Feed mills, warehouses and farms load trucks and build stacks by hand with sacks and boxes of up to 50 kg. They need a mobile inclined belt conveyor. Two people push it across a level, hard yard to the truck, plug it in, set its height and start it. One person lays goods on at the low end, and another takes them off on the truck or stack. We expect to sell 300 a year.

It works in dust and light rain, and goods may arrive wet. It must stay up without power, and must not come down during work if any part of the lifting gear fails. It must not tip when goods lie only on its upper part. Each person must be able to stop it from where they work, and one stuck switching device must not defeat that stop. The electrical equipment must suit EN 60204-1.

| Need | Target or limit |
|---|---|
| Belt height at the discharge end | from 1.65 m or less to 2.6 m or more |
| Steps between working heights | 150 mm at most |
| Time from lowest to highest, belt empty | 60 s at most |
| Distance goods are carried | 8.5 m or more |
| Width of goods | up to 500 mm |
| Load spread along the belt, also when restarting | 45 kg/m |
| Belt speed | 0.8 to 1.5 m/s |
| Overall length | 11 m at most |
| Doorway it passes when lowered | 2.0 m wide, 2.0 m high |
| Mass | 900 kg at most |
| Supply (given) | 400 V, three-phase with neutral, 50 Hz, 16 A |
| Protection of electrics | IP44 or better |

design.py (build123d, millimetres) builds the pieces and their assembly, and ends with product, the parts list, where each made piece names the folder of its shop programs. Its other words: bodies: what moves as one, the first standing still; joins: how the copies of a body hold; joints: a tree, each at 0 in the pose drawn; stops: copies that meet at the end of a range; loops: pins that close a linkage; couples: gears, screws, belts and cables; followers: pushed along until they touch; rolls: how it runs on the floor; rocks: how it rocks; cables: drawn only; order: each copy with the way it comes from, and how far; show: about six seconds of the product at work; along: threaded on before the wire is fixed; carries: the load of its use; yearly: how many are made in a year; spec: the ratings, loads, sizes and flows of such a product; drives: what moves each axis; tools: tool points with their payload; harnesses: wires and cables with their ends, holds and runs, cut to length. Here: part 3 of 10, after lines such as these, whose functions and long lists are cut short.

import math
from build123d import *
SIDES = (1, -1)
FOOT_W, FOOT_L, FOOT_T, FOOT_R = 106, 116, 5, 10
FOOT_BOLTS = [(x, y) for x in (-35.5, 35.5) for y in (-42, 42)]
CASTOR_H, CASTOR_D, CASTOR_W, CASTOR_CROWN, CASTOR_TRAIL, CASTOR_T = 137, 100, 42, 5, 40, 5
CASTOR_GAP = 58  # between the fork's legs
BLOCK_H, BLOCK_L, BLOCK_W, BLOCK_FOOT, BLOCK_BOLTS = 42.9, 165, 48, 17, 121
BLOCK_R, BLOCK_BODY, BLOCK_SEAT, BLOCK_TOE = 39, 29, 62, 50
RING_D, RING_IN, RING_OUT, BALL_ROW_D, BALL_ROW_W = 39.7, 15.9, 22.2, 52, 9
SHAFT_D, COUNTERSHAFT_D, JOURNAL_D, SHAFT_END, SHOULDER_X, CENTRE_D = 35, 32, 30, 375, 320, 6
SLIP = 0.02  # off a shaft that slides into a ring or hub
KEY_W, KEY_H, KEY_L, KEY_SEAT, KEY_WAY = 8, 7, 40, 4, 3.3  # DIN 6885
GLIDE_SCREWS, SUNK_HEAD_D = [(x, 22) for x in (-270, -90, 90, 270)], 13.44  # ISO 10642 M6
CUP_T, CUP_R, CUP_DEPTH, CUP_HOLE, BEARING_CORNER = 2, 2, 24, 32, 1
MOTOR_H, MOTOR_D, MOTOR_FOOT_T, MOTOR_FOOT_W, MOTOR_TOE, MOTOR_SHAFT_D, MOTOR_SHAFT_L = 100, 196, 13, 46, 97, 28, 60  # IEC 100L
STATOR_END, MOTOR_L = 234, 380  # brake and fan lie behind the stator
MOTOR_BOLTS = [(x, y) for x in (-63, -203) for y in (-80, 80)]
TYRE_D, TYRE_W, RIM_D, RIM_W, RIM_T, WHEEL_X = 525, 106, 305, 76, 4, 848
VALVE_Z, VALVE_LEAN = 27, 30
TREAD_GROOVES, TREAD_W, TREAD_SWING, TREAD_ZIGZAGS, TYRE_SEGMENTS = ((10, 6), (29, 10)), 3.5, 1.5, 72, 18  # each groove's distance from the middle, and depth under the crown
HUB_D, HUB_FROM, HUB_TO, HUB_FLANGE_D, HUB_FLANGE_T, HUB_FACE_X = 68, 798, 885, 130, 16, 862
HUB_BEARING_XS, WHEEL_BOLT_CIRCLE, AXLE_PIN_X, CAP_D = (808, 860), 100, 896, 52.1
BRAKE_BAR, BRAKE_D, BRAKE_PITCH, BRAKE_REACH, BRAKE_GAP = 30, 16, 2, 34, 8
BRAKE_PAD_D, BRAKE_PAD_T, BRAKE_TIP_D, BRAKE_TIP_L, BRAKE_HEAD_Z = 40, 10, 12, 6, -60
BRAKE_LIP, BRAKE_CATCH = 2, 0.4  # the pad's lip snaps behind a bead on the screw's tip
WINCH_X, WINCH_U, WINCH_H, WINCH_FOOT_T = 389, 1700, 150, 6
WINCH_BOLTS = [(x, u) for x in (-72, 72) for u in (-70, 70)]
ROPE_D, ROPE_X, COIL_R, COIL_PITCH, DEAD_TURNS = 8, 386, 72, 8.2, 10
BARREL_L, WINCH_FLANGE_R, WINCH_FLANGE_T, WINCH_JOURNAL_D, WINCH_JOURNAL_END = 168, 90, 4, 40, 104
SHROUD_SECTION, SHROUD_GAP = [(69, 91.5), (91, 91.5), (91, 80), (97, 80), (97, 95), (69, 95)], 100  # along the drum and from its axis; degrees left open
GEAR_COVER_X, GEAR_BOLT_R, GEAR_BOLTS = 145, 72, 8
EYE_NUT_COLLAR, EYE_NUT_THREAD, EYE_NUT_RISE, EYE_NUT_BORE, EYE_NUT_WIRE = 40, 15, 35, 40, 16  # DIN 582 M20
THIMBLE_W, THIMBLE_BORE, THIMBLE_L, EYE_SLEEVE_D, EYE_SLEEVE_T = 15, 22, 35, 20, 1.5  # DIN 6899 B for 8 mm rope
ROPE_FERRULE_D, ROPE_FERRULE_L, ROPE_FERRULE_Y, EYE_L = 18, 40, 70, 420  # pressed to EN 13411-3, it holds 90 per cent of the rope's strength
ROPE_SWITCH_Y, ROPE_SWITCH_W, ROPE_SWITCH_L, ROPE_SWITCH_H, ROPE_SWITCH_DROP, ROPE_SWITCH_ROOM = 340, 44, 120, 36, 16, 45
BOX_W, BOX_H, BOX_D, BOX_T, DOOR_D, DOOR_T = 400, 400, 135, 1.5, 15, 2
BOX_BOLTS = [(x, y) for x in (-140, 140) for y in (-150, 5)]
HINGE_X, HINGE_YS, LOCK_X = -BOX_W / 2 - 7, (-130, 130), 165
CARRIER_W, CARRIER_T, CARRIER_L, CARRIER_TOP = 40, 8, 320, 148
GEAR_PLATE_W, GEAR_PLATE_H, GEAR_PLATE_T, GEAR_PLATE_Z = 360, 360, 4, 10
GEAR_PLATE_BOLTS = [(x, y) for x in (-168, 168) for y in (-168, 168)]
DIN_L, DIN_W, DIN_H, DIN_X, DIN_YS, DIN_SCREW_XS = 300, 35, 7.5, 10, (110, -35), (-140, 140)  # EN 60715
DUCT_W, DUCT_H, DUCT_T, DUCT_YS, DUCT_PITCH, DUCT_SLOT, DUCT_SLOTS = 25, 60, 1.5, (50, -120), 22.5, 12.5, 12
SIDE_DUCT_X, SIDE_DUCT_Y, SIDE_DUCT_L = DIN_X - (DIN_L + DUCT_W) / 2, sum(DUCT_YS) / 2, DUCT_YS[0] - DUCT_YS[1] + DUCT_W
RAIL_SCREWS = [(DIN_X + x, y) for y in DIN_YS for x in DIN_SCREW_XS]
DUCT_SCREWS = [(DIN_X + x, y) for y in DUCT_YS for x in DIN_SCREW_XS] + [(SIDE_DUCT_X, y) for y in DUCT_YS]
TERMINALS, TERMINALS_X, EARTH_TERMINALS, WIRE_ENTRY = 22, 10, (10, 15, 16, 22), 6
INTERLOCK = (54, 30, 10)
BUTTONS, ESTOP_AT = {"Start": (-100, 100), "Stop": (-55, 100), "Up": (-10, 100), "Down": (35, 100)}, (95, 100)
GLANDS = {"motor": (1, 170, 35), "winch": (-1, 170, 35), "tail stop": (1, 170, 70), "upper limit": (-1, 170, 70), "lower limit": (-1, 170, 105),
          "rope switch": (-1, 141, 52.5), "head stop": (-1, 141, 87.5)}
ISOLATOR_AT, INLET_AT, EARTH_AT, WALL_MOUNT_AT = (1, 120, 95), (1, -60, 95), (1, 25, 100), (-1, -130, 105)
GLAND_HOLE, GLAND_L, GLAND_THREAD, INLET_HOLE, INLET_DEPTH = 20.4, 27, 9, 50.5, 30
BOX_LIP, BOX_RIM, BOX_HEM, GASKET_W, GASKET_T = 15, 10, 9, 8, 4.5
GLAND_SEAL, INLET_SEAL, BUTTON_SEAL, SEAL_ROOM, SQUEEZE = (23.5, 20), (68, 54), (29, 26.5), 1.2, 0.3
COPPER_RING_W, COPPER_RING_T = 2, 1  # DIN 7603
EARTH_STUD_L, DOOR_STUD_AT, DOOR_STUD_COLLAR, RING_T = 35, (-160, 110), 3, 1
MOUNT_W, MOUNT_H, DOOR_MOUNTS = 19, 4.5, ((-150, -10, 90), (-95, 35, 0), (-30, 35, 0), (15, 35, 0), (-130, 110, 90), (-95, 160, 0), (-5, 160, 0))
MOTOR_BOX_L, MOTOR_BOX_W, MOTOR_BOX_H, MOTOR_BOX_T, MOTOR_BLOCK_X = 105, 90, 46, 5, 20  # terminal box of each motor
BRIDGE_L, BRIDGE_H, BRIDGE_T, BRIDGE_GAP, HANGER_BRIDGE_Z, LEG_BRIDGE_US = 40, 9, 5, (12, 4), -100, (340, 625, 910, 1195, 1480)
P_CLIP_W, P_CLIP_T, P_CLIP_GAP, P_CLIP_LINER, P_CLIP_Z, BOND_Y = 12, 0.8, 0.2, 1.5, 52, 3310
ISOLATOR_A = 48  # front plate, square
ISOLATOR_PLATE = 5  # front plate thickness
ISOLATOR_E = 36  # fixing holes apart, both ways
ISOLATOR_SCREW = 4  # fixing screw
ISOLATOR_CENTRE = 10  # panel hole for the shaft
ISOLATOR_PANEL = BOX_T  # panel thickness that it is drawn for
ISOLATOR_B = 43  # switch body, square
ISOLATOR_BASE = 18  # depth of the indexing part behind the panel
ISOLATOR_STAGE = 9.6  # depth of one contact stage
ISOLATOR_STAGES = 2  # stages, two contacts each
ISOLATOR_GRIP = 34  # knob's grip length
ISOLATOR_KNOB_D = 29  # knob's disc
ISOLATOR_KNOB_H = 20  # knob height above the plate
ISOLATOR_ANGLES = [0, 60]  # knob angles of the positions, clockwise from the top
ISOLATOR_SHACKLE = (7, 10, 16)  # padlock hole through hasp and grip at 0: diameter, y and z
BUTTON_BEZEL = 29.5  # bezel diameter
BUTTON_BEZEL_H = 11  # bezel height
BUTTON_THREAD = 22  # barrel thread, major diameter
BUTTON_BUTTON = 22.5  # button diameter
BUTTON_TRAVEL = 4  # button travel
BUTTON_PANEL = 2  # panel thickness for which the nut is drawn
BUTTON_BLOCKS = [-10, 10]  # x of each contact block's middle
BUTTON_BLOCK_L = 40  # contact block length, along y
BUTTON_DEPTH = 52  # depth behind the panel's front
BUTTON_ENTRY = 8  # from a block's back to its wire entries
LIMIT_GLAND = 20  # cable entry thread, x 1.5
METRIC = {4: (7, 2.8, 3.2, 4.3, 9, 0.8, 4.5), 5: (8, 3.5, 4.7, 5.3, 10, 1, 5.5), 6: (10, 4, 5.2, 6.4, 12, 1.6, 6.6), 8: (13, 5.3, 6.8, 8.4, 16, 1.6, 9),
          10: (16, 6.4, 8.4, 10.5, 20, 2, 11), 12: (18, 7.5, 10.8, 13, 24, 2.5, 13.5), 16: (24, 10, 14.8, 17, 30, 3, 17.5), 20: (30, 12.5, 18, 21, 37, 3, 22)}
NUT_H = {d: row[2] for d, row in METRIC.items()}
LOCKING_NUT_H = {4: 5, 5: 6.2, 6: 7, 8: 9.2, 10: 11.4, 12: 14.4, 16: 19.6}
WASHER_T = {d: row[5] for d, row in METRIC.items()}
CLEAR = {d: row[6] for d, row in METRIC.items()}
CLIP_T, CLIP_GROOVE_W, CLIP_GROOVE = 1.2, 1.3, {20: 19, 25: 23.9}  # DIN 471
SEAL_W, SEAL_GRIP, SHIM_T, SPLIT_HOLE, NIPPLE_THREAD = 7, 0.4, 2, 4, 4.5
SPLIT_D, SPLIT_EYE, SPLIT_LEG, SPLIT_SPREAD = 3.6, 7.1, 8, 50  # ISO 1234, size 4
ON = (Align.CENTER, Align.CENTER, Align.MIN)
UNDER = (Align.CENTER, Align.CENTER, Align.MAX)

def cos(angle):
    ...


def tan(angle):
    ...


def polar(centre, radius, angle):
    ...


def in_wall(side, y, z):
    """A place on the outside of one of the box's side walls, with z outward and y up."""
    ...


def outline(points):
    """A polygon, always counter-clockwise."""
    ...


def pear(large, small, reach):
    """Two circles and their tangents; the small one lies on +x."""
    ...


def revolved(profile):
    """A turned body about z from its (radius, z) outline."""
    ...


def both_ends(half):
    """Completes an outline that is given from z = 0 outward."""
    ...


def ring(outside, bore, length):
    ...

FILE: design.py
def make_box_carrier():
    with BuildPart() as bar:
        with BuildSketch():
            Rectangle(CARRIER_W, CARRIER_L, align=(Align.CENTER, Align.MAX))
            with Locations(*[(0, y - CARRIER_TOP) for _, y in BOX_BOLTS[:2]]):
                Circle(CLEAR[8] / 2, mode=Mode.SUBTRACT)
        extrude(amount=CARRIER_T)
    return bar.part


def make_tie_bridge():
    """Welded on edge; a cable tie goes through its gap."""
    with BuildPart() as bridge:
        with BuildSketch() as side:
            Rectangle(BRIDGE_L, BRIDGE_H, align=(Align.CENTER, Align.MIN))
            Rectangle(*BRIDGE_GAP, align=(Align.CENTER, Align.MIN), mode=Mode.SUBTRACT)
            fillet(side.vertices().filter_by(lambda v: v.Y > 1), 2)
        extrude(amount=BRIDGE_T)
    return bridge.part


def make_gear_plate():
    with BuildPart() as plate:
        with BuildSketch():
            RectangleRounded(GEAR_PLATE_W, GEAR_PLATE_H, 5)
            with Locations(*GEAR_PLATE_BOLTS):
                Circle(CLEAR[6] / 2, mode=Mode.SUBTRACT)
            with Locations(*RAIL_SCREWS, *DUCT_SCREWS):  # tapped M4
                Circle(2, mode=Mode.SUBTRACT)
        extrude(amount=GEAR_PLATE_T)
    return plate.part


# ---- Bought: standard parts


def hexagon(flats, height):
    r, tip = flats / 2, flats / 2 / cos(30) + 0.2
    face = 0.95 * r
    bevel = (tip - face) * tan(30)
    with BuildPart() as head:
        with BuildSketch():
            RegularPolygon(r, 6, major_radius=False)
        extrude(amount=height)
        add(revolved([(0, 0), (face, 0), (tip, bevel), (tip, height - bevel), (face, height), (0, height)]), mode=Mode.INTERSECT)
    return head.part


def shank(d, length):
    return revolved([(0, 0), (0, -length), (d / 2 - 0.5, -length), (d / 2, 0.5 - length), (d / 2, 0)])


def make_bolt(d, length):
    with BuildPart() as bolt:
        add(hexagon(*METRIC[d][:2]))
        add(shank(d, length))
    return bolt.part


def make_stud(d, length):
    with BuildPart() as stud:
        Cylinder(d / 2, length, align=UNDER)
        chamfer(stud.edges().filter_by(GeomType.CIRCLE), 0.5)
    return stud.part


def make_nut(d, height=None):
    with BuildPart() as nut:
        add(hexagon(METRIC[d][0], height or NUT_H[d]))
        Hole(d / 2)
    return nut.part


def make_locking_nut(d):
    flats = METRIC[d][0]
    with BuildPart() as nut:
        add(hexagon(flats, NUT_H[d]))
        with Locations((0, 0, NUT_H[d])):  # the collar holds the nylon ring
            Cone(0.47 * flats, 0.4 * flats, LOCKING_NUT_H[d] - NUT_H[d], align=ON)
        Hole(d / 2)
    return nut.part


def make_washer(d):
    return ring(METRIC[d][4], METRIC[d][3], WASHER_T[d])


def make_spring_washer(d, outside):
    with BuildPart() as washer:
        add(ring(outside, d + 0.2, WASHER_T[d]))
        Box(outside, 1, outside, align=(Align.MIN, Align.CENTER, Align.CENTER), mode=Mode.SUBTRACT)
    return washer.part


def make_eye_nut():
    r = EYE_NUT_COLLAR / 2
    with BuildPart() as nut:
        with Locations(Pos(0, 0, EYE_NUT_RISE) * Rot(0, -90, 0)):
            Torus((EYE_NUT_BORE + EYE_NUT_WIRE) / 2, EYE_NUT_WIRE / 2)
        add(revolved([(0, 0), (r, 0), (r, 6), (r - 7, EYE_NUT_THREAD - 1), (0, EYE_NUT_THREAD - 1)]))
        Cylinder(10, 2 * EYE_NUT_RISE, mode=Mode.SUBTRACT)
    return nut.part


def make_pan_screw(length):
    with BuildPart() as screw:
        add(revolved([(0, 0), (4, 0), (4, 1.4), (3.5, 2.4), (2.4, 3.1), (0, 3.1)]))
        add(shank(4, length))
        with BuildSketch(Plane.XY.offset(1.2)):
            Rectangle(4, 0.9)
            Rectangle(0.9, 4)
        extrude(amount=2, mode=Mode.SUBTRACT)
    return screw.part


def make_sunk_screw(length):
    """M6; the top of the head lies on z = 0."""
    r = SUNK_HEAD_D / 2
    with BuildPart() as screw:
        add(revolved([(0, 0), (r, 0), (0, -r)]))
        add(shank(6, length))
        with BuildSketch():
            RegularPolygon(2, 6, major_radius=False)
        extrude(amount=-2.5, mode=Mode.SUBTRACT)
    return screw.part


def make_set_screw(length, d=6):
    with BuildPart() as screw:
        add(shank(d, length))
        with BuildSketch():
            RegularPolygon(d / 4, 6, major_radius=False)
        extrude(amount=-d / 2, mode=Mode.SUBTRACT)
    return screw.part


def make_spring_pin(d, length):
    with BuildPart() as pin:
        Cylinder(d / 2, length)
        chamfer(pin.edges().filter_by(GeomType.CIRCLE), 0.8)
        Hole(0.3 * d)
        Box(d, 1, length, align=(Align.MIN, Align.CENTER, Align.CENTER), mode=Mode.SUBTRACT)
    return pin.part


def make_key():
    with BuildPart() as key:
        with BuildSketch():
            SlotOverall(KEY_L - 0.2, KEY_W - SLIP)
        extrude(amount=KEY_H)
    return key.part


def ball_row(bore, outside, width, play=0):
    land = (bore + 0.32 * (outside - bore)) / 2 + play
    return [(land, 0), (land, width / 3), (land - width / 10, width / 2), (land, 2 * width / 3), (land, width)]


def make_inner_ring(bore, outside, width):
    return revolved([(bore / 2, 0), *ball_row(bore, outside, width), (bore / 2, width)])


def make_outer_ring(bore, outside, width):
    r, corner = outside / 2, BEARING_CORNER
    return revolved([*ball_row(bore, outside, width, 0.05), (r - corner, width), (r, width - corner), (r, corner), (r - corner, 0)])


def make_circlip(d):
    r = CLIP_GROOVE[d] / 2
    with BuildPart() as clip:
        with BuildSketch():
            with Locations((0, 0.5)):
                Circle(r + 2.1)
            with Locations((-3.8, -r - 1.2), (3.8, -r - 1.2)):  # lugs for the pliers
                Circle(2.4)
                Circle(1, mode=Mode.SUBTRACT)
            Circle(r, mode=Mode.SUBTRACT)
            Rectangle(3.6, 2 * r, align=(Align.CENTER, Align.MAX), mode=Mode.SUBTRACT)
        extrude(amount=CLIP_T)
    return clip.part


def make_seal(bore, outside):  # its rubber rim is sold 0.2 over the seat
    r, rim = bore / 2, outside / 2
    return revolved([(r - SEAL_GRIP, 2), (r + 0.6, 1), (r + 2.5, 1), (r + 2.5, SEAL_W - 2), (rim - 2, SEAL_W - 2), (rim - 2, 0), (rim, 0), (rim, SEAL_W), (r, SEAL_W), (r + 0.6, SEAL_W - 2)])


def make_split_pin(through):
    """As fitted in a pin of that diameter: the eye's foot lies on z = 0 and the legs are spread behind the hole."""
    wire = 1.3
    knee = (wire, -through - 0.2)
    tip = polar(knee, SPLIT_LEG, SPLIT_SPREAD - 90)
    leg = [(wire, 2), knee, tip, polar(tip, wire, SPLIT_SPREAD + 180)]
    with BuildPart() as pin:
        Cylinder(SPLIT_D / 2, through, align=UNDER)
        with BuildSketch(Plane.XZ):  # eye and legs of flat wire
            add(outline([*leg, (0, knee[1] - wire * tan(SPLIT_SPREAD / 2)), *[(-x, z) for x, z in reversed(leg)]]))
            with Locations((0, SPLIT_EYE / 2 + 0.5)):
                Circle(SPLIT_EYE / 2)
                Circle(SPLIT_EYE / 2 - wire, mode=Mode.SUBTRACT)
        extrude(amount=1.2, both=True)
    return pin.part


def make_grease_nipple():
    with BuildPart() as nipple:
        add(hexagon(7, 3))
        add(shank(6, NIPPLE_THREAD))
        add(revolved([(0, 3), (2.8, 3), (2.2, 6), (3.25, 7.5), (3.25, 8.5), (2, 10.5), (0, 10.5)]))
    return nipple.part


def make_castle_nut():
    with BuildPart() as nut:
        add(hexagon(30, 16))
        Cylinder(14, 22, align=ON)
        Hole(10)
        with Locations(*[Pos(0, 0, 16) * Rot(0, 0, turn) for turn in (30, 90, 150)]):
            Box(30, 4.5, 6, align=ON, mode=Mode.SUBTRACT)
    return nut.part


# ---- Bought: units


def make_pillow_block():
    """The foot stands on z = 0 and the shaft runs along x; the outer ring is drawn with the housing."""
    with BuildPart() as housing:
        with BuildSketch(Plane.YZ):
            with BuildLine():
                crown = CenterArc((0, BLOCK_H), BLOCK_R, 0, 180)
                flanks = [TangentArc(crown @ end, (s * (BLOCK_R + 6), BLOCK_FOOT - 5), tangent=(0, -1)) for end, s in enumerate(SIDES)]
                Polyline(flanks[0] @ 1, (BLOCK_R + 6, 2), (-BLOCK_R - 6, 2), flanks[1] @ 1)
            make_face()
        extrude(amount=BLOCK_BODY / 2, both=True)
        fillet(housing.faces().filter_by(Axis.X).edges(), 3)
        with BuildSketch():  # two feet
            with GridLocations(0, BLOCK_L - BLOCK_TOE, 1, 2):
                RectangleRounded(BLOCK_W, BLOCK_TOE, 5)
        feet = extrude(amount=BLOCK_FOOT - 1, mode=Mode.PRIVATE)
        add([foot.fillet(2, foot.edges().group_by(Axis.Z)[-1]) for foot in feet.solids()])
        with BuildSketch():  # raised seats for the washers
            with GridLocations(0, BLOCK_BOLTS, 1, 2):
                RectangleRounded(BLOCK_W - 12, BLOCK_L - BLOCK_BOLTS - 10, 4)
        extrude(amount=BLOCK_FOOT)
        with Locations(Pos(0, 0, BLOCK_H) * Rot(0, 90, 0)):
            Cylinder(BLOCK_R + 1, 12)
            Cylinder(RING_D / 2 + 0.05, BLOCK_W, mode=Mode.SUBTRACT)
            Cylinder(BALL_ROW_D / 2 + 0.05, BALL_ROW_W + 0.1, mode=Mode.SUBTRACT)
            with Locations((0, 0, BLOCK_W / 2), (0, 0, -BLOCK_W / 2)):  # the outer ring and its seals lie deep
                Cylinder(BLOCK_SEAT / 2, BLOCK_W - 21, mode=Mode.SUBTRACT)
                Cylinder(BLOCK_SEAT / 2 - 4.5, BLOCK_W - 18, mode=Mode.SUBTRACT)
        with Locations(Pos(0, 0, BLOCK_H) * Rot(-65, 0, 0) * Pos(0, 0, BLOCK_R)):  # grease nipple
            Cylinder(3.5, 4, align=ON)
            Cylinder(2.2, 8, align=ON)
        with BuildSketch():
            with GridLocations(0, BLOCK_BOLTS, 1, 2):
                SlotOverall(21, 17, rotation=90)
        extrude(amount=BLOCK_FOOT, mode=Mode.SUBTRACT)
    return housing.part


GRUB_SEATS = [Rot(0, 0, turn) * Pos(JOURNAL_D / 2, 0, RING_OUT - 5) * Rot(0, 90, 0) for turn in (-60, 60)]


def make_pillow_block_ring():
    with BuildPart() as inner:
        with Locations((0, 0, -RING_IN)):
            Cylinder(RING_D / 2, RING_IN + RING_OUT, align=ON)
        Cylinder(BALL_ROW_D / 2, BALL_ROW_W)
        Hole(JOURNAL_D / 2)
        with Locations(*GRUB_SEATS):
            Cylinder(3, 12, mode=Mode.SUBTRACT)
    return inner.part


MOTOR_BOX_SEAT = Plane((-110, -100, 15), x_dir=(1, 0, 0), z_dir=(0, -1, 0)).location
WINCH_BOX_SEAT = Plane((-150, 78, 0), x_dir=(1, 0, 0), z_dir=(0, 1, 0)).location
MOTOR_BOX_ENTRY = Pos(-MOTOR_BOX_L / 2, 0, MOTOR_BOX_H / 2) * Rot(0, -90, 0)
MOTOR_BOX_TERMINALS = Pos(MOTOR_BLOCK_X, 0, MOTOR_BOX_H / 2) * Rot(0, -90, 0)
MOTOR_PINS = {"U": (0, -15), "V": (0, -5), "W": (0, 5), "PE": (0, 15)}


def motor_box():
    """Its floor lies on z = 0; the terminal block faces the tapped entry."""
    with BuildPart() as box:
        with BuildSketch(Plane.XY.offset(-22)):
            RectangleRounded(MOTOR_BOX_L, MOTOR_BOX_W, 6)
        extrude(amount=MOTOR_BOX_H + 22)
        with BuildSketch():
            RectangleRounded(MOTOR_BOX_L - 2 * MOTOR_BOX_T, MOTOR_BOX_W - 2 * MOTOR_BOX_T, 14)
        extrude(amount=MOTOR_BOX_H, mode=Mode.SUBTRACT)
        with Locations((MOTOR_BLOCK_X, 0, 0)):
            Box(22, 44, 34, align=(Align.MIN, Align.CENTER, Align.MIN))
        with Locations(MOTOR_BOX_TERMINALS):
            with Locations(*MOTOR_PINS.values()):
                Box(5, 5, 16, mode=Mode.SUBTRACT)
        with Locations(MOTOR_BOX_ENTRY):
            Cylinder(10, MOTOR_BOX_T, align=UNDER, mode=Mode.SUBTRACT)
    return box.part


def make_motor_lid():
    with BuildPart() as lid:
        with BuildSketch():
            RectangleRounded(MOTOR_BOX_L + 2, MOTOR_BOX_W + 2, 7)
        extrude(amount=MOTOR_BOX_T)
        fillet(lid.edges().group_by(Axis.Z)[-1], 2)
        with GridLocations(MOTOR_BOX_L - 12, MOTOR_BOX_W - 12, 2, 2):  # captive screws
            Cylinder(4, MOTOR_BOX_T + 3, align=ON)
    return lid.part

def make_motor_case():
    """The shaft's shoulder is the origin and it points to +x; the terminal box is on the -y side."""
    r, front, back = MOTOR_D / 2, -27, -STATOR_END
    with BuildPart() as case:
        with BuildSketch(Plane.YZ.offset(back)):
            with PolarLocations(r - 10, 30):
                Rectangle(19, 3.5)
        extrude(amount=front - back)
        with Locations(Rot(0, 90, 0)):  # end shield, stator housing, and the cowl over brake and fan
            add(revolved([(0, -1), (39, -1), (39, -10), (r - 14, -10), (r - 6, front + 4), (r - 6, front - 10), (r - 12, front - 10), (r - 12, back),
                          (r, back), (r, 12 - MOTOR_L), (r - 12, -MOTOR_L), (0, -MOTOR_L)]))
            Cylinder(MOTOR_SHAFT_D / 2 + 0.1, -back, align=UNDER, mode=Mode.SUBTRACT)
            with Locations((0, 0, back / 2)):
                Cylinder(44, 112, mode=Mode.SUBTRACT)
        with BuildSketch(Plane.YZ.offset(-MOTOR_L)):  # air inlet
            with PolarLocations(52, 12):
                SlotOverall(48, 8)
        extrude(amount=4, mode=Mode.SUBTRACT)
        for s in SIDES:
            with Locations(((MOTOR_BOLTS[0][0] + MOTOR_BOLTS[2][0]) / 2, 0, -MOTOR_H)):
                with Locations((0, s * (MOTOR_TOE - MOTOR_FOOT_W / 2), 0)):
                    Box(176, MOTOR_FOOT_W, MOTOR_FOOT_T, align=ON)
                with Locations((0, s * 58, 0)):
                    Box(176, 14, 50, align=ON)
        with Locations(*[(x, y, -MOTOR_H) for x, y in MOTOR_BOLTS]):
            Cylinder(6, MOTOR_FOOT_T, align=ON, mode=Mode.SUBTRACT)
        with Locations(((front + back) / 2, 0, r - 14)):  # boss of the lifting eye, which is unscrewed
            Cylinder(10, 14, align=ON)
        add(MOTOR_BOX_SEAT * motor_box())
    return case.part


def make_motor_shaft():
    back = -STATOR_END
    with BuildPart() as rotor:
        with Locations((0, 0, MOTOR_SHAFT_L)):
            Cylinder((MOTOR_SHAFT_D - SLIP) / 2, MOTOR_SHAFT_L - back - 1, align=UNDER)
        chamfer(rotor.edges().group_by(Axis.Z)[-1], 1.5)
        with Locations((0, 0, back / 2)):
            Cylinder(43.5, 110)
        with Locations((0, MOTOR_SHAFT_D / 2 - KEY_SEAT + KEY_H / 2, MOTOR_SHAFT_L / 2)):
            Box(KEY_W - SLIP, KEY_H, 50)
    return rotor.part


def make_winch_case():
    """Along x about the drum's middle: fan cowl, brake motor, side plates with tie rods, gearbox."""
    plate_x, rods = 91, ((-5, 150), (-79, 65), (-62, -112))
    with BuildPart() as case:
        with BuildSketch(Plane.YZ.offset(-197)):
            with PolarLocations(66, 24):
                Rectangle(14, 4)
        extrude(amount=100)
        for s in SIDES:
            with BuildSketch(Plane.YZ.offset(s * plate_x)) as plate:
                add(outline([(-90, -WINCH_H), (90, -WINCH_H), (90, 20), (22, 168), (-30, 168), (-90, 72)]))
                fillet(plate.vertices().filter_by(lambda v: v.Y > 0), 14)
            extrude(amount=s * WINCH_FOOT_T)
            with BuildSketch(Plane.XY.rotated((SHROUD_GAP / 2, 0, 0))):  # shroud over the drum's flange, open where the rope leaves
                add(outline([(s * x, r) for x, r in SHROUD_SECTION]))
            revolve(axis=Axis.X, revolution_arc=360 - SHROUD_GAP)
            with Locations((s * (plate_x - 17), 0, -WINCH_H)):
                Box(36, 180, WINCH_FOOT_T, align=ON)
            with Locations((s * (plate_x - 12), 0, 112)):  # pad for hanging it
                Box(26, 40, 28)
        with Locations(Rot(0, 90, 0)):
            add(revolved([(0, -300), (48, -300), (64, -284), (74, -240), (74, -197), (62, -197), (62, -97), (0, -97)]))
            add(revolved([(0, plate_x), (66, plate_x), (66, 105), (0, 105)]))
        with BuildSketch(Plane.YZ.offset(105)):
            add(pear(78, 60, 60), rotation=-80)
        extrude(amount=54)
        fillet(case.edges().group_by(Axis.X)[-1], 8)
        with BuildSketch(Plane.YZ.offset(GEAR_COVER_X)):  # the cover's seam
            add(pear(79, 61, 60), rotation=-80)
            add(pear(77, 59, 60), rotation=-80, mode=Mode.SUBTRACT)
        extrude(amount=1, mode=Mode.SUBTRACT)
        with Locations(Plane.YZ.offset(105 - METRIC[6][1])), PolarLocations(GEAR_BOLT_R, GEAR_BOLTS):
            add(hexagon(*METRIC[6][:2]))
        with Locations(*[Pos(0, *rod) * Rot(0, 90, 0) for rod in rods]):
            Cylinder(9, 2 * plate_x)
            Cylinder(5, 2 * plate_x + 44)
            with Locations((0, 0, plate_x + WINCH_FOOT_T), (0, 0, -plate_x - WINCH_FOOT_T - NUT_H[10])):
                add(hexagon(METRIC[10][0], NUT_H[10]))
        Cylinder(WINCH_JOURNAL_D / 2 + 0.1, 2 * WINCH_JOURNAL_END + 2, rotation=(0, 90, 0), mode=Mode.SUBTRACT)
        with Locations(*[(x, u, -WINCH_H) for x, u in WINCH_BOLTS]):
            Cylinder(CLEAR[10] / 2, WINCH_FOOT_T, align=ON, mode=Mode.SUBTRACT)
        add(WINCH_BOX_SEAT * motor_box())
    return case.part


def make_winch_drum():
    """With the turns of rope that stay on, bedded 1 deep; the flanges stand 14 over them."""
    barrel, half, journal = COIL_R - ROPE_D / 2 + 1, BARREL_L / 2, WINCH_JOURNAL_D / 2
    with BuildPart() as drum:
        with BuildSketch(Plane.XZ):
            add(outline(both_ends([(barrel, half), (WINCH_FLANGE_R, half), (WINCH_FLANGE_R, half + WINCH_FLANGE_T), (journal, half + WINCH_FLANGE_T),
                                   (journal, WINCH_JOURNAL_END), (0, WINCH_JOURNAL_END)])))
            with Locations(*[(COIL_R, ROPE_X - WINCH_X + COIL_PITCH * (k + 1)) for k in range(DEAD_TURNS)]):
                Circle(ROPE_D / 2)
        revolve(axis=Axis.Z)
    return drum.part


def make_rope_eye():  # the rope's end round its thimble
    r, tail = THIMBLE_BORE / 2, ROPE_FERRULE_Y + ROPE_FERRULE_L + ROPE_D / 2
    with BuildPart() as eye:
        with BuildSketch(Plane.YZ):
            with Locations((r - EYE_SLEEVE_D / 2 - 0.2, 0)):
                add(pear(r + ROPE_D + 2, ROPE_D + 1, 45))
                add(pear(r, 2, THIMBLE_L - r - 2), mode=Mode.SUBTRACT)
        extrude(amount=THIMBLE_W / 2, both=True)
        with BuildSketch(Plane.XZ.offset(-40)):  # the rope and its tail
            with Locations((0, ROPE_D / 2)):
                SlotCenterToCenter(ROPE_D, ROPE_D, rotation=90)
        extrude(amount=40 - tail)
        with BuildSketch(Plane.XZ.offset(-ROPE_FERRULE_Y)):  # the ferrule
            with Locations((0, ROPE_D / 2)):
                Circle(ROPE_FERRULE_D / 2)
        extrude(amount=-ROPE_FERRULE_L)
        with BuildSketch(Plane.XZ.offset(-tail)):
            Circle(ROPE_D / 2)
        extrude(amount=tail - EYE_L)
    return eye.part


ROPE_SWITCH_ENTRY = Pos(0, -ROPE_SWITCH_L / 2, -ROPE_SWITCH_DROP - ROPE_SWITCH_H / 2) * Rot(90, 0, 0)
ROPE_SWITCH_TERMINALS = ROPE_SWITCH_ENTRY * Pos(0, 0, -GLAND_THREAD - ROPE_SWITCH_ROOM)
ROPE_SWITCH_PINS = {"11": (-12, 0), "12": (-4, 0), "23": (4, 0), "24": (12, 0)}


def make_rope_switch_lid():
    with BuildPart() as lid:
        with Locations((0, (ROPE_SWITCH_ROOM - ROPE_SWITCH_L) / 2 + GLAND_THREAD, -ROPE_SWITCH_DROP - ROPE_SWITCH_H)):
            Box(ROPE_SWITCH_W - 3, ROPE_SWITCH_ROOM + 6, 2, align=ON)
    return lid.part


def make_rope_switch():
    """The rope runs along y over two saddles, and a sprung clamp between them feels its pull."""
    with BuildPart() as body:
        with Locations((0, 0, -ROPE_SWITCH_DROP)):
            Box(ROPE_SWITCH_W, ROPE_SWITCH_L, ROPE_SWITCH_H, align=UNDER)
        fillet(body.edges().filter_by(Axis.Z), 3)
        with Locations((0, 0, -ROPE_SWITCH_DROP)):
            Box(3 * ROPE_D, 3 * ROPE_D, ROPE_SWITCH_DROP + ROPE_D, align=ON)
            with GridLocations(0, ROPE_SWITCH_L - 2 * ROPE_D, 1, 2):
                Box(2 * ROPE_D, ROPE_D, ROPE_SWITCH_DROP, align=ON)
        Cylinder(ROPE_D / 2, ROPE_SWITCH_L, rotation=(90, 0, 0), mode=Mode.SUBTRACT)
        add(make_rope_switch_lid(), mode=Mode.SUBTRACT)
        with Locations(ROPE_SWITCH_ENTRY):
            Cylinder(LIMIT_GLAND / 2, GLAND_THREAD, align=UNDER, mode=Mode.SUBTRACT)
        with Locations(ROPE_SWITCH_TERMINALS):
            Box(ROPE_SWITCH_W - 6, ROPE_SWITCH_H - 4, ROPE_SWITCH_ROOM, align=ON, mode=Mode.SUBTRACT)
            with Locations(*ROPE_SWITCH_PINS.values()):
                Box(4.5, 4.5, 16, mode=Mode.SUBTRACT)
    return body.part


def tread_groove(floor):
    """A zigzag from that radius outward, over one segment of the tyre."""
    section = ((floor, -TREAD_W / 2), (TYRE_D / 2 + 2, -TREAD_W / 2), (TYRE_D / 2 + 2, TREAD_W / 2), (floor, TREAD_W / 2))
    turns = [Wire.make_polygon([(*polar((0, 0), r, 180 * (k + 0.5) / TREAD_ZIGZAGS), z + TREAD_SWING * (-1) ** k) for r, z in section])
             for k in range(-1, 2 * TREAD_ZIGZAGS // TYRE_SEGMENTS + 1)]
    return Solid.make_loft(turns, ruled=True)


def make_tyre():
    r, half, bead, wall = TYRE_D / 2, TYRE_W / 2, RIM_D / 2, 10
    with BuildPart() as segment:
        with BuildSketch(Plane.XZ):
            for inset, mode in ((0, Mode.ADD), (wall, Mode.SUBTRACT)):
                shoulder, foot = (r - 13 - inset, half - 8 - inset), (bead + inset / 5, RIM_W / 2 - inset)
                with BuildLine():
                    ThreePointArc((shoulder[0], -shoulder[1]), (r - 1.4 * inset, 0), shoulder)
                    for s in SIDES:
                        ThreePointArc((shoulder[0], s * shoulder[1]), (r - 52, s * (half - inset)), (bead + 14, s * foot[1]))
                    Polyline((bead + 14, foot[1]), foot, (foot[0], -foot[1]), (bead + 14, -foot[1]))
                make_face(mode=mode)
        revolve(axis=Axis.Z, revolution_arc=360 / TYRE_SEGMENTS)
        add([Pos(0, 0, s * z) * tread_groove(r - depth) for z, depth in TREAD_GROOVES for s in SIDES], mode=Mode.SUBTRACT)
    first, *others = PolarLocations(0, TYRE_SEGMENTS) * segment.solid()
    return first.fuse(*others, glue=True, tol=0.001)


def make_wheel_rim():
    bead, half, disc = RIM_D / 2, RIM_W / 2, HUB_FACE_X - WHEEL_X
    with BuildPart() as rim:
        add(revolved(both_ends([(bead, half), (bead + 13, half), (bead + 13, half + 3), (bead - 3, half + 3)])))
        add(revolved([(HUB_D / 2 + 0.1, disc), (75, disc), (100, disc + 14), (bead - 2, disc - 4), (bead - 2, disc - 4 + RIM_T),
                      (100, disc + 14 + RIM_T), (74, disc + RIM_T), (HUB_D / 2 + 0.1, disc + RIM_T)]))
        with PolarLocations(WHEEL_BOLT_CIRCLE / 2, 4):
            Cylinder(CLEAR[12] / 2, RIM_W, mode=Mode.SUBTRACT)
        with PolarLocations(124, 4, start_angle=45):
            Cylinder(13, RIM_W, mode=Mode.SUBTRACT)
        with Locations(Pos(bead - 2.6, 0, VALVE_Z) * Rot(0, VALVE_LEAN - 90, 0)):  # valve and cap
            add(revolved([(0, 0), (5, 0), (5, 6), (3.5, 14), (3.5, 24), (4.8, 24), (4.8, 34), (0, 34)]))
    return rim.part


def make_brake_screw():
    """The tyre lies toward +z, and a fixed bar turns the screw."""
    r, tip, shoulder = BRAKE_D / 2, BRAKE_TIP_D / 2, BRAKE_REACH - BRAKE_PAD_T
    with BuildPart() as screw:
        add(revolved([(0, BRAKE_HEAD_Z - 22), (11, BRAKE_HEAD_Z - 22), (11, BRAKE_HEAD_Z), (r, BRAKE_HEAD_Z), (r, shoulder), (tip - 1, shoulder),
                      (tip - 1, shoulder + BRAKE_LIP), (tip, shoulder + BRAKE_LIP), (tip, shoulder + BRAKE_TIP_L - 1), (tip - 1, shoulder + BRAKE_TIP_L),
                      (0, shoulder + BRAKE_TIP_L)]))
        with Locations((0, 0, BRAKE_HEAD_Z - 11)):
            Cylinder(5, 100, rotation=(0, 90, 0))
    return screw.part


def make_brake_pad():  # swivels on the screw's tip
    r, bore, back = BRAKE_PAD_D / 2, BRAKE_TIP_D / 2 + 0.1, BRAKE_REACH - BRAKE_PAD_T
    lip, top = BRAKE_TIP_D / 2 - BRAKE_CATCH, back + BRAKE_LIP - 0.1
    return revolved([(lip, back), (r, back), (r, BRAKE_REACH - 3), (r - 3, BRAKE_REACH), (0, BRAKE_REACH), (0, back + BRAKE_TIP_L), (bore, back + BRAKE_TIP_L),
                     (bore, top), (lip, top)])


def make_hub_cap():
    r = CAP_D / 2
    return revolved([(r - 1, -7), (r, -7), (r, 0), (r + 2, 0), (r + 2, 2), (r, 2), (r - 1, 17), (r - 5, 21), (0, 21), (0, 20), (r - 5.5, 20), (r - 2, 16.5), (r - 1, 2)])


CASTOR_AXLE = (0, -CASTOR_TRAIL, CASTOR_D / 2 - CASTOR_H)


def make_castor_plate():
    with BuildPart() as plate:
        with BuildSketch():
            RectangleRounded(FOOT_W - 4, FOOT_L - 2, FOOT_R)
            with Locations(*FOOT_BOLTS):
                Circle(CLEAR[8] / 2, mode=Mode.SUBTRACT)
        extrude(amount=-CASTOR_T)
        add(revolved([(0, -CASTOR_T), (30, -CASTOR_T), (36, -13), (8, -13), (8, -25.2), (14, -25.2), (12, -29), (0, -29)]))  # upper race and king pin
    return plate.part


def make_castor_fork():
    inside = CASTOR_GAP / 2
    with BuildPart() as fork:
        with BuildSketch(Plane.XZ):
            with Locations((0, -20)):
                RectangleRounded(2 * (inside + CASTOR_T), CASTOR_H, 10, align=(Align.CENTER, Align.MAX))
            with Locations((0, -20 - CASTOR_T)):
                RectangleRounded(2 * inside, CASTOR_H, 5, align=(Align.CENTER, Align.MAX), mode=Mode.SUBTRACT)
        extrude(amount=CASTOR_D, both=True)
        with BuildSketch(Plane.YZ):
            with Locations(CASTOR_AXLE[1:]):
                Circle(16)
            add(outline([(-36, -20), polar(CASTOR_AXLE[1:], 16, 164), polar(CASTOR_AXLE[1:], 16, -40), (20, -34), (36, -28), (36, -20)]))
        extrude(amount=CASTOR_D, both=True, mode=Mode.INTERSECT)
        add(revolved([(0, -13.1), (36, -13.1), (38, -20), (0, -20)]))  # lower race
        Cylinder(8.1, 60, mode=Mode.SUBTRACT)
        with Locations(Pos(*CASTOR_AXLE) * Rot(0, 90, 0)):  # axle bolt and nut
            with Locations((0, 0, 4)):
                Cylinder(6, 2 * (inside + CASTOR_T) + 20)
            with Locations((0, 0, inside + CASTOR_T)):
                add(hexagon(METRIC[12][0], NUT_H[12]))
            with Locations((0, 0, -inside - CASTOR_T - METRIC[12][1])):
                add(hexagon(*METRIC[12][:2]))
    return fork.part


def make_castor_wheel():
    r, half, hub = CASTOR_D / 2, CASTOR_W / 2, CASTOR_GAP / 2 - 0.2
    with BuildPart() as wheel:
        with BuildSketch(Plane.XZ) as section:
            with BuildLine():
                side = [(6.1, hub), (17, hub), (18, half - 2), (22, half - 2), (24, half), (r - CASTOR_CROWN, half)]
                Polyline(*[(x, -z) for x, z in reversed(side)], *side)
                ThreePointArc(side[-1], (r, 0), (r - CASTOR_CROWN, -half))
            make_face()
            fillet(section.vertices().group_by(Axis.X)[-1], 6)
        revolve(axis=Axis.Z)
    return wheel.part


# ---- Bought: controls


def make_box_case():
    """The back lies on z = 0 and +y is up."""
    with BuildPart() as case:
        Box(BOX_W, BOX_H, BOX_D, align=ON)
        Box(BOX_W - 2 * (BOX_LIP - BOX_T), BOX_H - 2 * (BOX_LIP - BOX_T), BOX_D + BOX_RIM, align=ON)
        with Locations((0, 0, BOX_D + BOX_RIM)):  # the rim's hem presses into the door's gasket
            Box(BOX_W - 2 * (BOX_LIP - BOX_HEM), BOX_H - 2 * (BOX_LIP - BOX_HEM), 2 * BOX_T, align=UNDER)
        with Locations((0, 0, BOX_T)):
            Box(BOX_W - 2 * BOX_T, BOX_H - 2 * BOX_T, BOX_D - 2 * BOX_T, align=ON, mode=Mode.SUBTRACT)
            Box(BOX_W - 2 * BOX_LIP, BOX_H - 2 * BOX_LIP, BOX_D + BOX_RIM, align=ON, mode=Mode.SUBTRACT)
            with Locations(*GEAR_PLATE_BOLTS):
                add(ring(12, 6, GEAR_PLATE_Z - BOX_T))
        with Locations(*BOX_BOLTS):
            Cylinder(CLEAR[8] / 2, BOX_T, align=ON, mode=Mode.SUBTRACT)
        with BuildSketch(*[in_wall(*spot) for spot in GLANDS.values()]):
            Circle(GLAND_HOLE / 2)
        with BuildSketch(in_wall(*INLET_AT)):
            Circle(INLET_HOLE / 2)
        with BuildSketch(in_wall(*EARTH_AT)):
            Circle(CLEAR[6] / 2)
        with BuildSketch(in_wall(*ISOLATOR_AT)):
            Circle(ISOLATOR_CENTRE / 2)
            with GridLocations(ISOLATOR_E, ISOLATOR_E, 2, 2):
                Circle(2.25)
        extrude(amount=-BOX_T, mode=Mode.SUBTRACT)
        with Locations(*[Pos(HINGE_X, y, BOX_D + 7) * Rot(90, 0, 0) for y in HINGE_YS]):  # hinge pins and knuckles
            Cylinder(2.5, 50)
            with Locations((0, 0, -18), (0, 0, 18)):
                Cylinder(6, 15)
                with Locations((0, -12, 0)):
                    Box(6, 20, 15)
                with Locations((3, -16, 0)):
                    Box(9, 12, 15)
    return case.part


def make_box_door():
    """Its front lies on z = 0."""
    with BuildPart() as door:
        Box(BOX_W, BOX_H, DOOR_D, align=UNDER)
        with Locations((0, 0, -DOOR_T)):
            Box(BOX_W - 2 * DOOR_T, BOX_H - 2 * DOOR_T, DOOR_D, align=UNDER, mode=Mode.SUBTRACT)
        with BuildSketch():
            with Locations(ESTOP_AT, *BUTTONS.values()):  # 22 hole
                Circle(22.3 / 2)
                Rectangle(3.2, 13, align=(Align.CENTER, Align.MIN))
            with Locations((LOCK_X, 0)):
                Circle(8.1)
        extrude(amount=-DOOR_T, mode=Mode.SUBTRACT)
        with Locations((*DOOR_STUD_AT, -DOOR_T)):  # earth stud M6
            Cylinder(7, DOOR_STUD_COLLAR, align=UNDER)
            Cylinder(3, DOOR_D - DOOR_T, align=UNDER)
        with Locations(*[Pos(HINGE_X, y, 7 - DOOR_D) * Rot(90, 0, 0) for y in HINGE_YS]):
            Cylinder(6, 20.6)
            Box(8, 6, 20.6, align=(Align.MIN, Align.CENTER, Align.CENTER))
            Cylinder(2.6, 20.6, mode=Mode.SUBTRACT)
    return door.part


def make_door_gasket():
    inset = 2 * BOX_LIP - BOX_HEM
    with BuildPart() as gasket:
        with BuildSketch(Plane.XY.offset(-DOOR_T)):
            RectangleRounded(BOX_W - inset + GASKET_W, BOX_H - inset + GASKET_W, 5)
            RectangleRounded(BOX_W - inset - GASKET_W, BOX_H - inset - GASKET_W, 2, mode=Mode.SUBTRACT)
        extrude(amount=-GASKET_T)
    return gasket.part


def make_box_lock():
    tongue = -DOOR_D - BOX_T
    with BuildPart() as lock:
        add(revolved([(0, 5), (12, 5), (14, 0.1), (8, 0.1), (8, -DOOR_T - 0.1), (12, -DOOR_T - 0.1), (12, -8), (6, -8), (6, tongue), (0, tongue)]))
        with BuildSketch(Plane.XY.offset(5)):  # sunk insert for the 5 mm double-bit key, DIN 43668
            Circle(7)
            Circle(2.5, mode=Mode.SUBTRACT)
            Rectangle(2, 11, mode=Mode.SUBTRACT)
        extrude(amount=-6, mode=Mode.SUBTRACT)
        with BuildSketch(Plane.XY.offset(tongue)):
            add(pear(9, 7, 22))
        extrude(amount=-3)
        with BuildSketch(Plane.YZ.offset(12)):  # ramps draw the door onto its gasket
            add([outline([(s, tongue), (9 * s, tongue), (9 * s, tongue - 2.6)]) for s in SIDES])
        extrude(amount=20, mode=Mode.SUBTRACT)
    return lock.part


def make_din_rail():
    with BuildPart() as rail:
        with BuildSketch(Plane.YZ):
            half = [(13.5, 0), (13.5, DIN_H - 1), (DIN_W / 2, DIN_H - 1), (DIN_W / 2, DIN_H), (12.5, DIN_H), (12.5, 1)]
            add(outline(half + [(-y, z) for y, z in reversed(half)]))
        extrude(amount=DIN_L / 2, both=True)
        with Locations(*[(x, 0) for x in DIN_SCREW_XS]):
            Cylinder(2.25, 4, mode=Mode.SUBTRACT)
    return rail.part


def din_body(width, height, depth, nose, shoulder):
    """The back lies on the rail's face at z = 0."""
    with BuildPart() as body:
        with BuildSketch(Plane.YZ):
            with Locations((0, -5)):
                Rectangle(height, shoulder + 5, align=(Align.CENTER, Align.MIN))
                Rectangle(nose, depth + 5, align=(Align.CENTER, Align.MIN))
            Rectangle(DIN_W + 0.2, 1.1, align=(Align.CENTER, Align.MAX), mode=Mode.SUBTRACT)
            Rectangle(DIN_W - 1.2, 5, align=(Align.CENTER, Align.MAX), mode=Mode.SUBTRACT)
        extrude(amount=width / 2, both=True)
    return body.part


def make_din_device(width, height, depth, nose, shoulder, poles):
    """The terminals are at +y and -y."""
    with BuildPart() as device:
        add(din_body(width, height, depth, nose, shoulder))
        with Locations((0, 0, shoulder)):
            with GridLocations(width / poles, (height + nose) / 2, poles, 2):
                Cylinder(min(3, width / poles / 3), 8, mode=Mode.SUBTRACT)
        with Locations((0, 0, shoulder - WIRE_ENTRY)):
            with GridLocations(width / poles, height, poles, 2):
                Box(min(6, 0.7 * width / poles), 16, 6, mode=Mode.SUBTRACT)
    return device.part


def make_interlock():
    """Lies on the fronts of both winch contactors; its rocker lets only one armature in."""
    with BuildPart() as interlock:
        Box(*INTERLOCK, align=ON)
        chamfer(interlock.edges().group_by(Axis.Z)[-1], 2)
    return interlock.part


def duct(length, slots, screw_xs):
    with BuildPart() as channel:
        Box(length, DUCT_W, DUCT_H, align=ON)
        with Locations((0, 0, DUCT_T)):
            Box(length, DUCT_W - 2 * DUCT_T, DUCT_H, align=ON, mode=Mode.SUBTRACT)
        with Locations((0, 0, 10)):
            with GridLocations(DUCT_PITCH, 0, slots, 1):
                Box(DUCT_SLOT, DUCT_W, DUCT_H, align=ON, mode=Mode.SUBTRACT)
        with Locations(*[(x, 0) for x in screw_xs]):
            Cylinder(2.25, DUCT_T, align=ON, mode=Mode.SUBTRACT)
    return channel.part


def make_long_duct():
    return duct(DIN_L, DUCT_SLOTS, DIN_SCREW_XS)


def make_side_duct():
    ends = [y - SIDE_DUCT_Y for y in DUCT_YS]
    with BuildPart() as channel:
        add(duct(SIDE_DUCT_L, DUCT_SLOTS // 2, ends))
        with Locations(*[(x, -DUCT_W / 2, DUCT_T) for x in ends]):  # opened to the long ducts
            Box(DUCT_W, 2 * DUCT_T, DUCT_H, align=ON, mode=Mode.SUBTRACT)
    return channel.part


def make_duct_cover(length):
    with BuildPart() as cover:
        Box(length, DUCT_W, DUCT_T, align=ON)
        with GridLocations(0, DUCT_W - 3 * DUCT_T, 1, 2):  # lips that spring in between the fingers
            Box(length, DUCT_T, 3, align=UNDER)
    return cover.part


def make_tie_mount():
    with BuildPart() as mount:
        with BuildSketch():
            RectangleRounded(MOUNT_W, MOUNT_W, 2)
        extrude(amount=1.5)
        Box(9, 6, MOUNT_H, align=ON)
        with Locations((0, 0, 1.5)):
            Box(5, 6, 1.8, align=ON, mode=Mode.SUBTRACT)
    return mount.part


def make_clip_band(d, screw_x, *_):
    """The lower leg lies on z = 0 and the bundle runs along y."""
    loop, knee, end = d / 2 + P_CLIP_LINER + P_CLIP_T / 2, 1.5 + P_CLIP_T / 2, screw_x + P_CLIP_W / 2
    middle, upper = loop + P_CLIP_T / 2, 1.5 * P_CLIP_T + P_CLIP_GAP
    fall = math.degrees(math.asin((middle - upper - knee) / (loop + knee)))
    knee_x = (loop + knee) * cos(fall)
    with BuildPart() as band:
        with BuildLine(Plane.XZ) as path:
            Line((end, P_CLIP_T / 2), (0, P_CLIP_T / 2))
            CenterArc((0, middle), loop, -90, -270 - fall)
            CenterArc((knee_x, upper + knee), knee, 180 - fall, 90 + fall)
            Line((knee_x, upper), (end, upper))
        with BuildSketch(Plane((end, 0, P_CLIP_T / 2), x_dir=(0, 1, 0), z_dir=(-1, 0, 0))):
            Rectangle(P_CLIP_W, P_CLIP_T)
        sweep(path=path.line)
        with Locations((screw_x, 0)):
            Cylinder(METRIC[5][3] / 2, 10, mode=Mode.SUBTRACT)
        fillet(band.edges().filter_by(Axis.Z).group_by(Axis.X)[-1], 0.4 * P_CLIP_W)
    return band.part


def make_clip_liner(d, _, straight, arc):
    with BuildPart() as liner:
        with BuildSketch(Plane.YZ) as channel:  # grips the band's edges
            with Locations((0, P_CLIP_LINER / 2)):
                Rectangle(P_CLIP_W + 2.4, 2 * P_CLIP_T + P_CLIP_LINER)
            with Locations((0, P_CLIP_T / 2)):
                Rectangle(P_CLIP_W + 0.1, P_CLIP_T + 0.1, mode=Mode.SUBTRACT)
            with Locations((0, -0.5)):
                Rectangle(P_CLIP_W - 4, 1.2, mode=Mode.SUBTRACT)
        extrude(amount=straight)
        revolve(channel.sketch, axis=Axis((0, 0, d / 2 + P_CLIP_LINER + P_CLIP_T), (0, 1, 0)), revolution_arc=arc)
        split(bisect_by=Plane.XY)  # the screw presses the lips flat
    return liner.part


def make_flat_seal(outside, bore):
    """Its seat is shallower by the squeeze."""
    return ring(outside, bore, SEAL_ROOM + SQUEEZE)


def make_copper_ring(d):
    return ring(d + 2 * COPPER_RING_W, d + 0.2, COPPER_RING_T)


def make_gland(cable):
    """Tightened on a cable of that diameter."""
    with BuildPart() as gland:
        add(hexagon(25, 6))
        add(revolved([(0, -GLAND_THREAD), (10, -GLAND_THREAD), (10, 8), (12, 20), (8, GLAND_L), (0, GLAND_L)]))
        with Locations((0, 0, 9)):
            add(hexagon(25, 11))
        Hole(cable / 2)
        add(ring(*GLAND_SEAL, SEAL_ROOM), mode=Mode.SUBTRACT)
    return gland.part


def make_blanking_plug():
    with BuildPart() as plug:
        add(revolved([(0, -6), (10, -6), (10, 0), (12.5, 0), (12.5, 3), (11.5, 4), (0, 4)]))
        add(ring(*GLAND_SEAL, SEAL_ROOM), mode=Mode.SUBTRACT)
        with Locations((0, 0, 4)):  # slot for the driver
            Box(14, 2, 4, mode=Mode.SUBTRACT)
    return plug.part


def make_gland_nut():
    with BuildPart() as nut:
        add(hexagon(26, 6))
        Hole(10)
    return nut.part


INLET_PINS = {pin: polar((0, 0), 12, 72 * k - 18) for k, pin in enumerate(("L1", "L2", "L3", "N", "PE"))}


def make_power_inlet():  # IEC 60309, five poles
    with BuildPart() as inlet:
        add(revolved([(0, -INLET_DEPTH), (20, -INLET_DEPTH), (20, -14), (25, -14), (25, 0), (36, 0), (36, 6), (31, 10), (31, 55), (28, 55), (28, 18), (0, 18)]))
        with Locations((0, 0, 18)):
            with PolarLocations(13.25, 5, start_angle=-90):
                Cylinder(2.5, 34, align=ON)
        with Locations(*[(*pin, -INLET_DEPTH) for pin in INLET_PINS.values()]):
            Cylinder(2.5, 16, mode=Mode.SUBTRACT)
        add(ring(*INLET_SEAL, SEAL_ROOM), mode=Mode.SUBTRACT)
    return inlet.part


def make_inlet_nut():
    return ring(64, 50, 8)


# ---- Bought: switches and buttons


def make_isolator_seal(squeeze=SQUEEZE):
    with BuildPart() as seal:
        with BuildSketch():
            RectangleRounded(ISOLATOR_A - 1.5, ISOLATOR_A - 1.5, 2.5)
            RectangleRounded(ISOLATOR_A - 5, ISOLATOR_A - 5, 1, mode=Mode.SUBTRACT)
        extrude(amount=SEAL_ROOM + squeeze)
    return seal.part


SHACKLE = Pos(0, *ISOLATOR_SHACKLE[1:]) * Rot(0, 90, 0)


def make_isolator_plate():
    with BuildPart() as plate:
        with Locations((0, 0, ISOLATOR_PLATE / 2)):
            Box(ISOLATOR_A, ISOLATOR_A, ISOLATOR_PLATE)
        fillet(plate.edges().filter_by(Axis.Z), 3)
        fillet(plate.edges().group_by(Axis.Z)[-1], 1)
        with Locations((0, 0, ISOLATOR_PLATE)):
            Cylinder(ISOLATOR_KNOB_D / 2 + 0.5, 3, mode=Mode.SUBTRACT)  # the knob's seat
            for a in ISOLATOR_ANGLES:  # a mark for each position
                with Locations(Location((0, 0, 0), (0, 0, -a))):
                    with Locations((0, ISOLATOR_KNOB_D / 2 + 2.8, 0)):
                        Box(1, 3, 0.8, mode=Mode.SUBTRACT)
        Cylinder(ISOLATOR_CENTRE / 2 - 1, 4 * ISOLATOR_PLATE, mode=Mode.SUBTRACT)
        with GridLocations(ISOLATOR_E, ISOLATOR_E, 2, 2):
            Cylinder(ISOLATOR_SCREW / 2 + 0.1, 4 * ISOLATOR_PLATE, mode=Mode.SUBTRACT)
            with Locations((0, 0, ISOLATOR_PLATE)):
                Cylinder(ISOLATOR_SCREW + 0.1, 5, mode=Mode.SUBTRACT)
        add(make_isolator_seal(0), mode=Mode.SUBTRACT)
        with BuildSketch(Plane.XZ.rotated((0, 0, 115))):  # hasp
            with Locations((ISOLATOR_GRIP / 2 + 1, ISOLATOR_PLATE)):
                Rectangle(3, ISOLATOR_KNOB_H - 2, align=Align.MIN)
        revolve(axis=Axis.Z, revolution_arc=65)
        with Locations(SHACKLE):
            Cylinder(ISOLATOR_SHACKLE[0] / 2, ISOLATOR_A, mode=Mode.SUBTRACT)
    return plate.part


def make_isolator_body():
    with BuildPart() as body:
        with Locations((0, 0, -ISOLATOR_PANEL - ISOLATOR_BASE / 2)):
            Box(ISOLATOR_B, ISOLATOR_B, ISOLATOR_BASE)
        fillet(body.edges().filter_by(Axis.Z), 4)
        for k in range(ISOLATOR_STAGES):
            z = -ISOLATOR_PANEL - ISOLATOR_BASE - k * ISOLATOR_STAGE
            with BuildSketch(Plane.XY.offset(z)):
                RectangleRounded(ISOLATOR_B - 3, ISOLATOR_B - 3, 2)
            extrude(amount=-0.6)
            with BuildSketch(Plane.XY.offset(z - 0.6)):
                RectangleRounded(ISOLATOR_B, ISOLATOR_B - 3, 2)
            extrude(amount=0.6 - ISOLATOR_STAGE)
            with Locations(*[(x * ISOLATOR_B / 2, y * ISOLATOR_B / 4, z - ISOLATOR_STAGE / 2) for x in (-1, 1) for y in (-1, 1)]):
                Box(9, 0.2 * ISOLATOR_B, ISOLATOR_STAGE - 2.6, mode=Mode.SUBTRACT)  # room for the wires
            with Locations(*[Pos(x * (ISOLATOR_B / 2 - 3), y * ISOLATOR_B / 4, z - ISOLATOR_STAGE / 2) * Rot(0, 90, 0) for x in SIDES for y in SIDES]):
                Cylinder(ISOLATOR_STAGE / 2 - 1.8, 3)  # terminal screws
        with BuildSketch(Plane.XY.offset(-ISOLATOR_PANEL - ISOLATOR_BASE - ISOLATOR_STAGES * ISOLATOR_STAGE)):
            RectangleRounded(ISOLATOR_B - 6, ISOLATOR_B - 6, 3)
        extrude(amount=-2)
        with Locations((0, 0, -ISOLATOR_PANEL)):
            Cylinder(ISOLATOR_CENTRE / 2 - 2, 2 * ISOLATOR_PLATE + 1, mode=Mode.SUBTRACT)  # the shaft's socket
            with GridLocations(ISOLATOR_E, ISOLATOR_E, 2, 2):
                Cylinder(ISOLATOR_SCREW / 2 + 0.03, 24, mode=Mode.SUBTRACT)  # threads for the fixing screws, 12 deep
    return body.part


def make_isolator_knob():
    with BuildPart() as knob:
        with Locations((0, 0, ISOLATOR_PLATE + 1)):
            Cylinder(ISOLATOR_KNOB_D / 2, 4.6)
        with BuildSketch(Plane.XY.offset(ISOLATOR_PLATE + 3)):
            SlotOverall(ISOLATOR_GRIP, 0.27 * ISOLATOR_KNOB_D, rotation=90)
        extrude(amount=ISOLATOR_KNOB_H - 3, taper=3)
        fillet(knob.edges().group_by(Axis.Z)[-1], 1)
        with Locations((0, 0.3 * ISOLATOR_GRIP, ISOLATOR_PLATE + ISOLATOR_KNOB_H)):
            Box(1.2, 0.3 * ISOLATOR_GRIP, 0.8, mode=Mode.SUBTRACT)  # pointer line
        with Locations((0, 0, -ISOLATOR_PANEL / 2)):
            Cylinder(ISOLATOR_CENTRE / 2 - 2.1, 2 * ISOLATOR_PLATE + ISOLATOR_PANEL)  # shaft into the switch
        with Locations(SHACKLE):
            Cylinder(ISOLATOR_SHACKLE[0] / 2, ISOLATOR_A, mode=Mode.SUBTRACT)
    return knob.part


def make_button_barrel():
    with BuildPart() as barrel:
        with Locations((0, 0, BUTTON_BEZEL_H / 2)):
            Cylinder(BUTTON_BEZEL / 2, BUTTON_BEZEL_H)
        chamfer(barrel.edges().sort_by(Axis.Z)[-1], 2.2)
        with Locations((0, 0, -9)):
            Cylinder(BUTTON_THREAD / 2, 18)
        with Locations((0, 0, 1)):
            Cylinder(BUTTON_BUTTON / 2 + 0.15, 20, align=ON, mode=Mode.SUBTRACT)
        with Locations((0, BUTTON_THREAD / 2, -0.8)):
            Box(3, 2.4, 1.6)  # key for the notch in the panel
        add(ring(*BUTTON_SEAL, SEAL_ROOM), mode=Mode.SUBTRACT)
    return barrel.part


def make_button_button():
    with BuildPart() as button:
        with Locations((0, 0, 1.2 + BUTTON_TRAVEL)):
            Cylinder(BUTTON_BUTTON / 2, BUTTON_BEZEL_H - 1.2 - BUTTON_TRAVEL, align=ON)
        fillet(button.edges().sort_by(Axis.Z)[-1], 0.8)
    return button.part


def make_button_nut():
    with BuildPart() as nut:
        with BuildSketch(Plane.XY.offset(-BUTTON_PANEL)):
            Circle(14)
            with PolarLocations(14, 12):
                Circle(1, mode=Mode.SUBTRACT)  # grips for the ring spanner
            Circle(BUTTON_THREAD / 2 + 0.05, mode=Mode.SUBTRACT)
        extrude(amount=-5)
    return nut.part


def make_button_blocks():
    with BuildPart() as blocks:
        with BuildSketch(Plane.XY.offset(-14)):
            RectangleRounded(30, BUTTON_BLOCK_L, 2)  # collar that clips on the barrel
        extrude(amount=-10)
        with Locations((0, 0, -14)):
            Cylinder(BUTTON_THREAD / 2 + 0.05, 8, mode=Mode.SUBTRACT)
        with Locations(*[(x, 0, -12 - BUTTON_DEPTH / 2) for x in BUTTON_BLOCKS]):
            Box(9.6, BUTTON_BLOCK_L - 2, BUTTON_DEPTH - 24)
        with Locations(*[(x, s * (BUTTON_BLOCK_L / 2 - 6), -BUTTON_DEPTH) for x in BUTTON_BLOCKS for s in (-1, 1)]):
            Cylinder(3.3, 8, mode=Mode.SUBTRACT)  # terminal screws
        with Locations(*[(x, s * (BUTTON_BLOCK_L / 2 - 6), -BUTTON_DEPTH + 3) for x in BUTTON_BLOCKS for s in (-1, 1)]):
            Cylinder(2.8, 2.4)
            Box(6, 0.8, 1.2, align=UNDER, mode=Mode.SUBTRACT)
        with Locations(*[(x, s * BUTTON_BLOCK_L / 2, BUTTON_ENTRY - BUTTON_DEPTH) for x in BUTTON_BLOCKS for s in SIDES]):
            Box(4.5, 14, 4.5, mode=Mode.SUBTRACT)
    return blocks.part
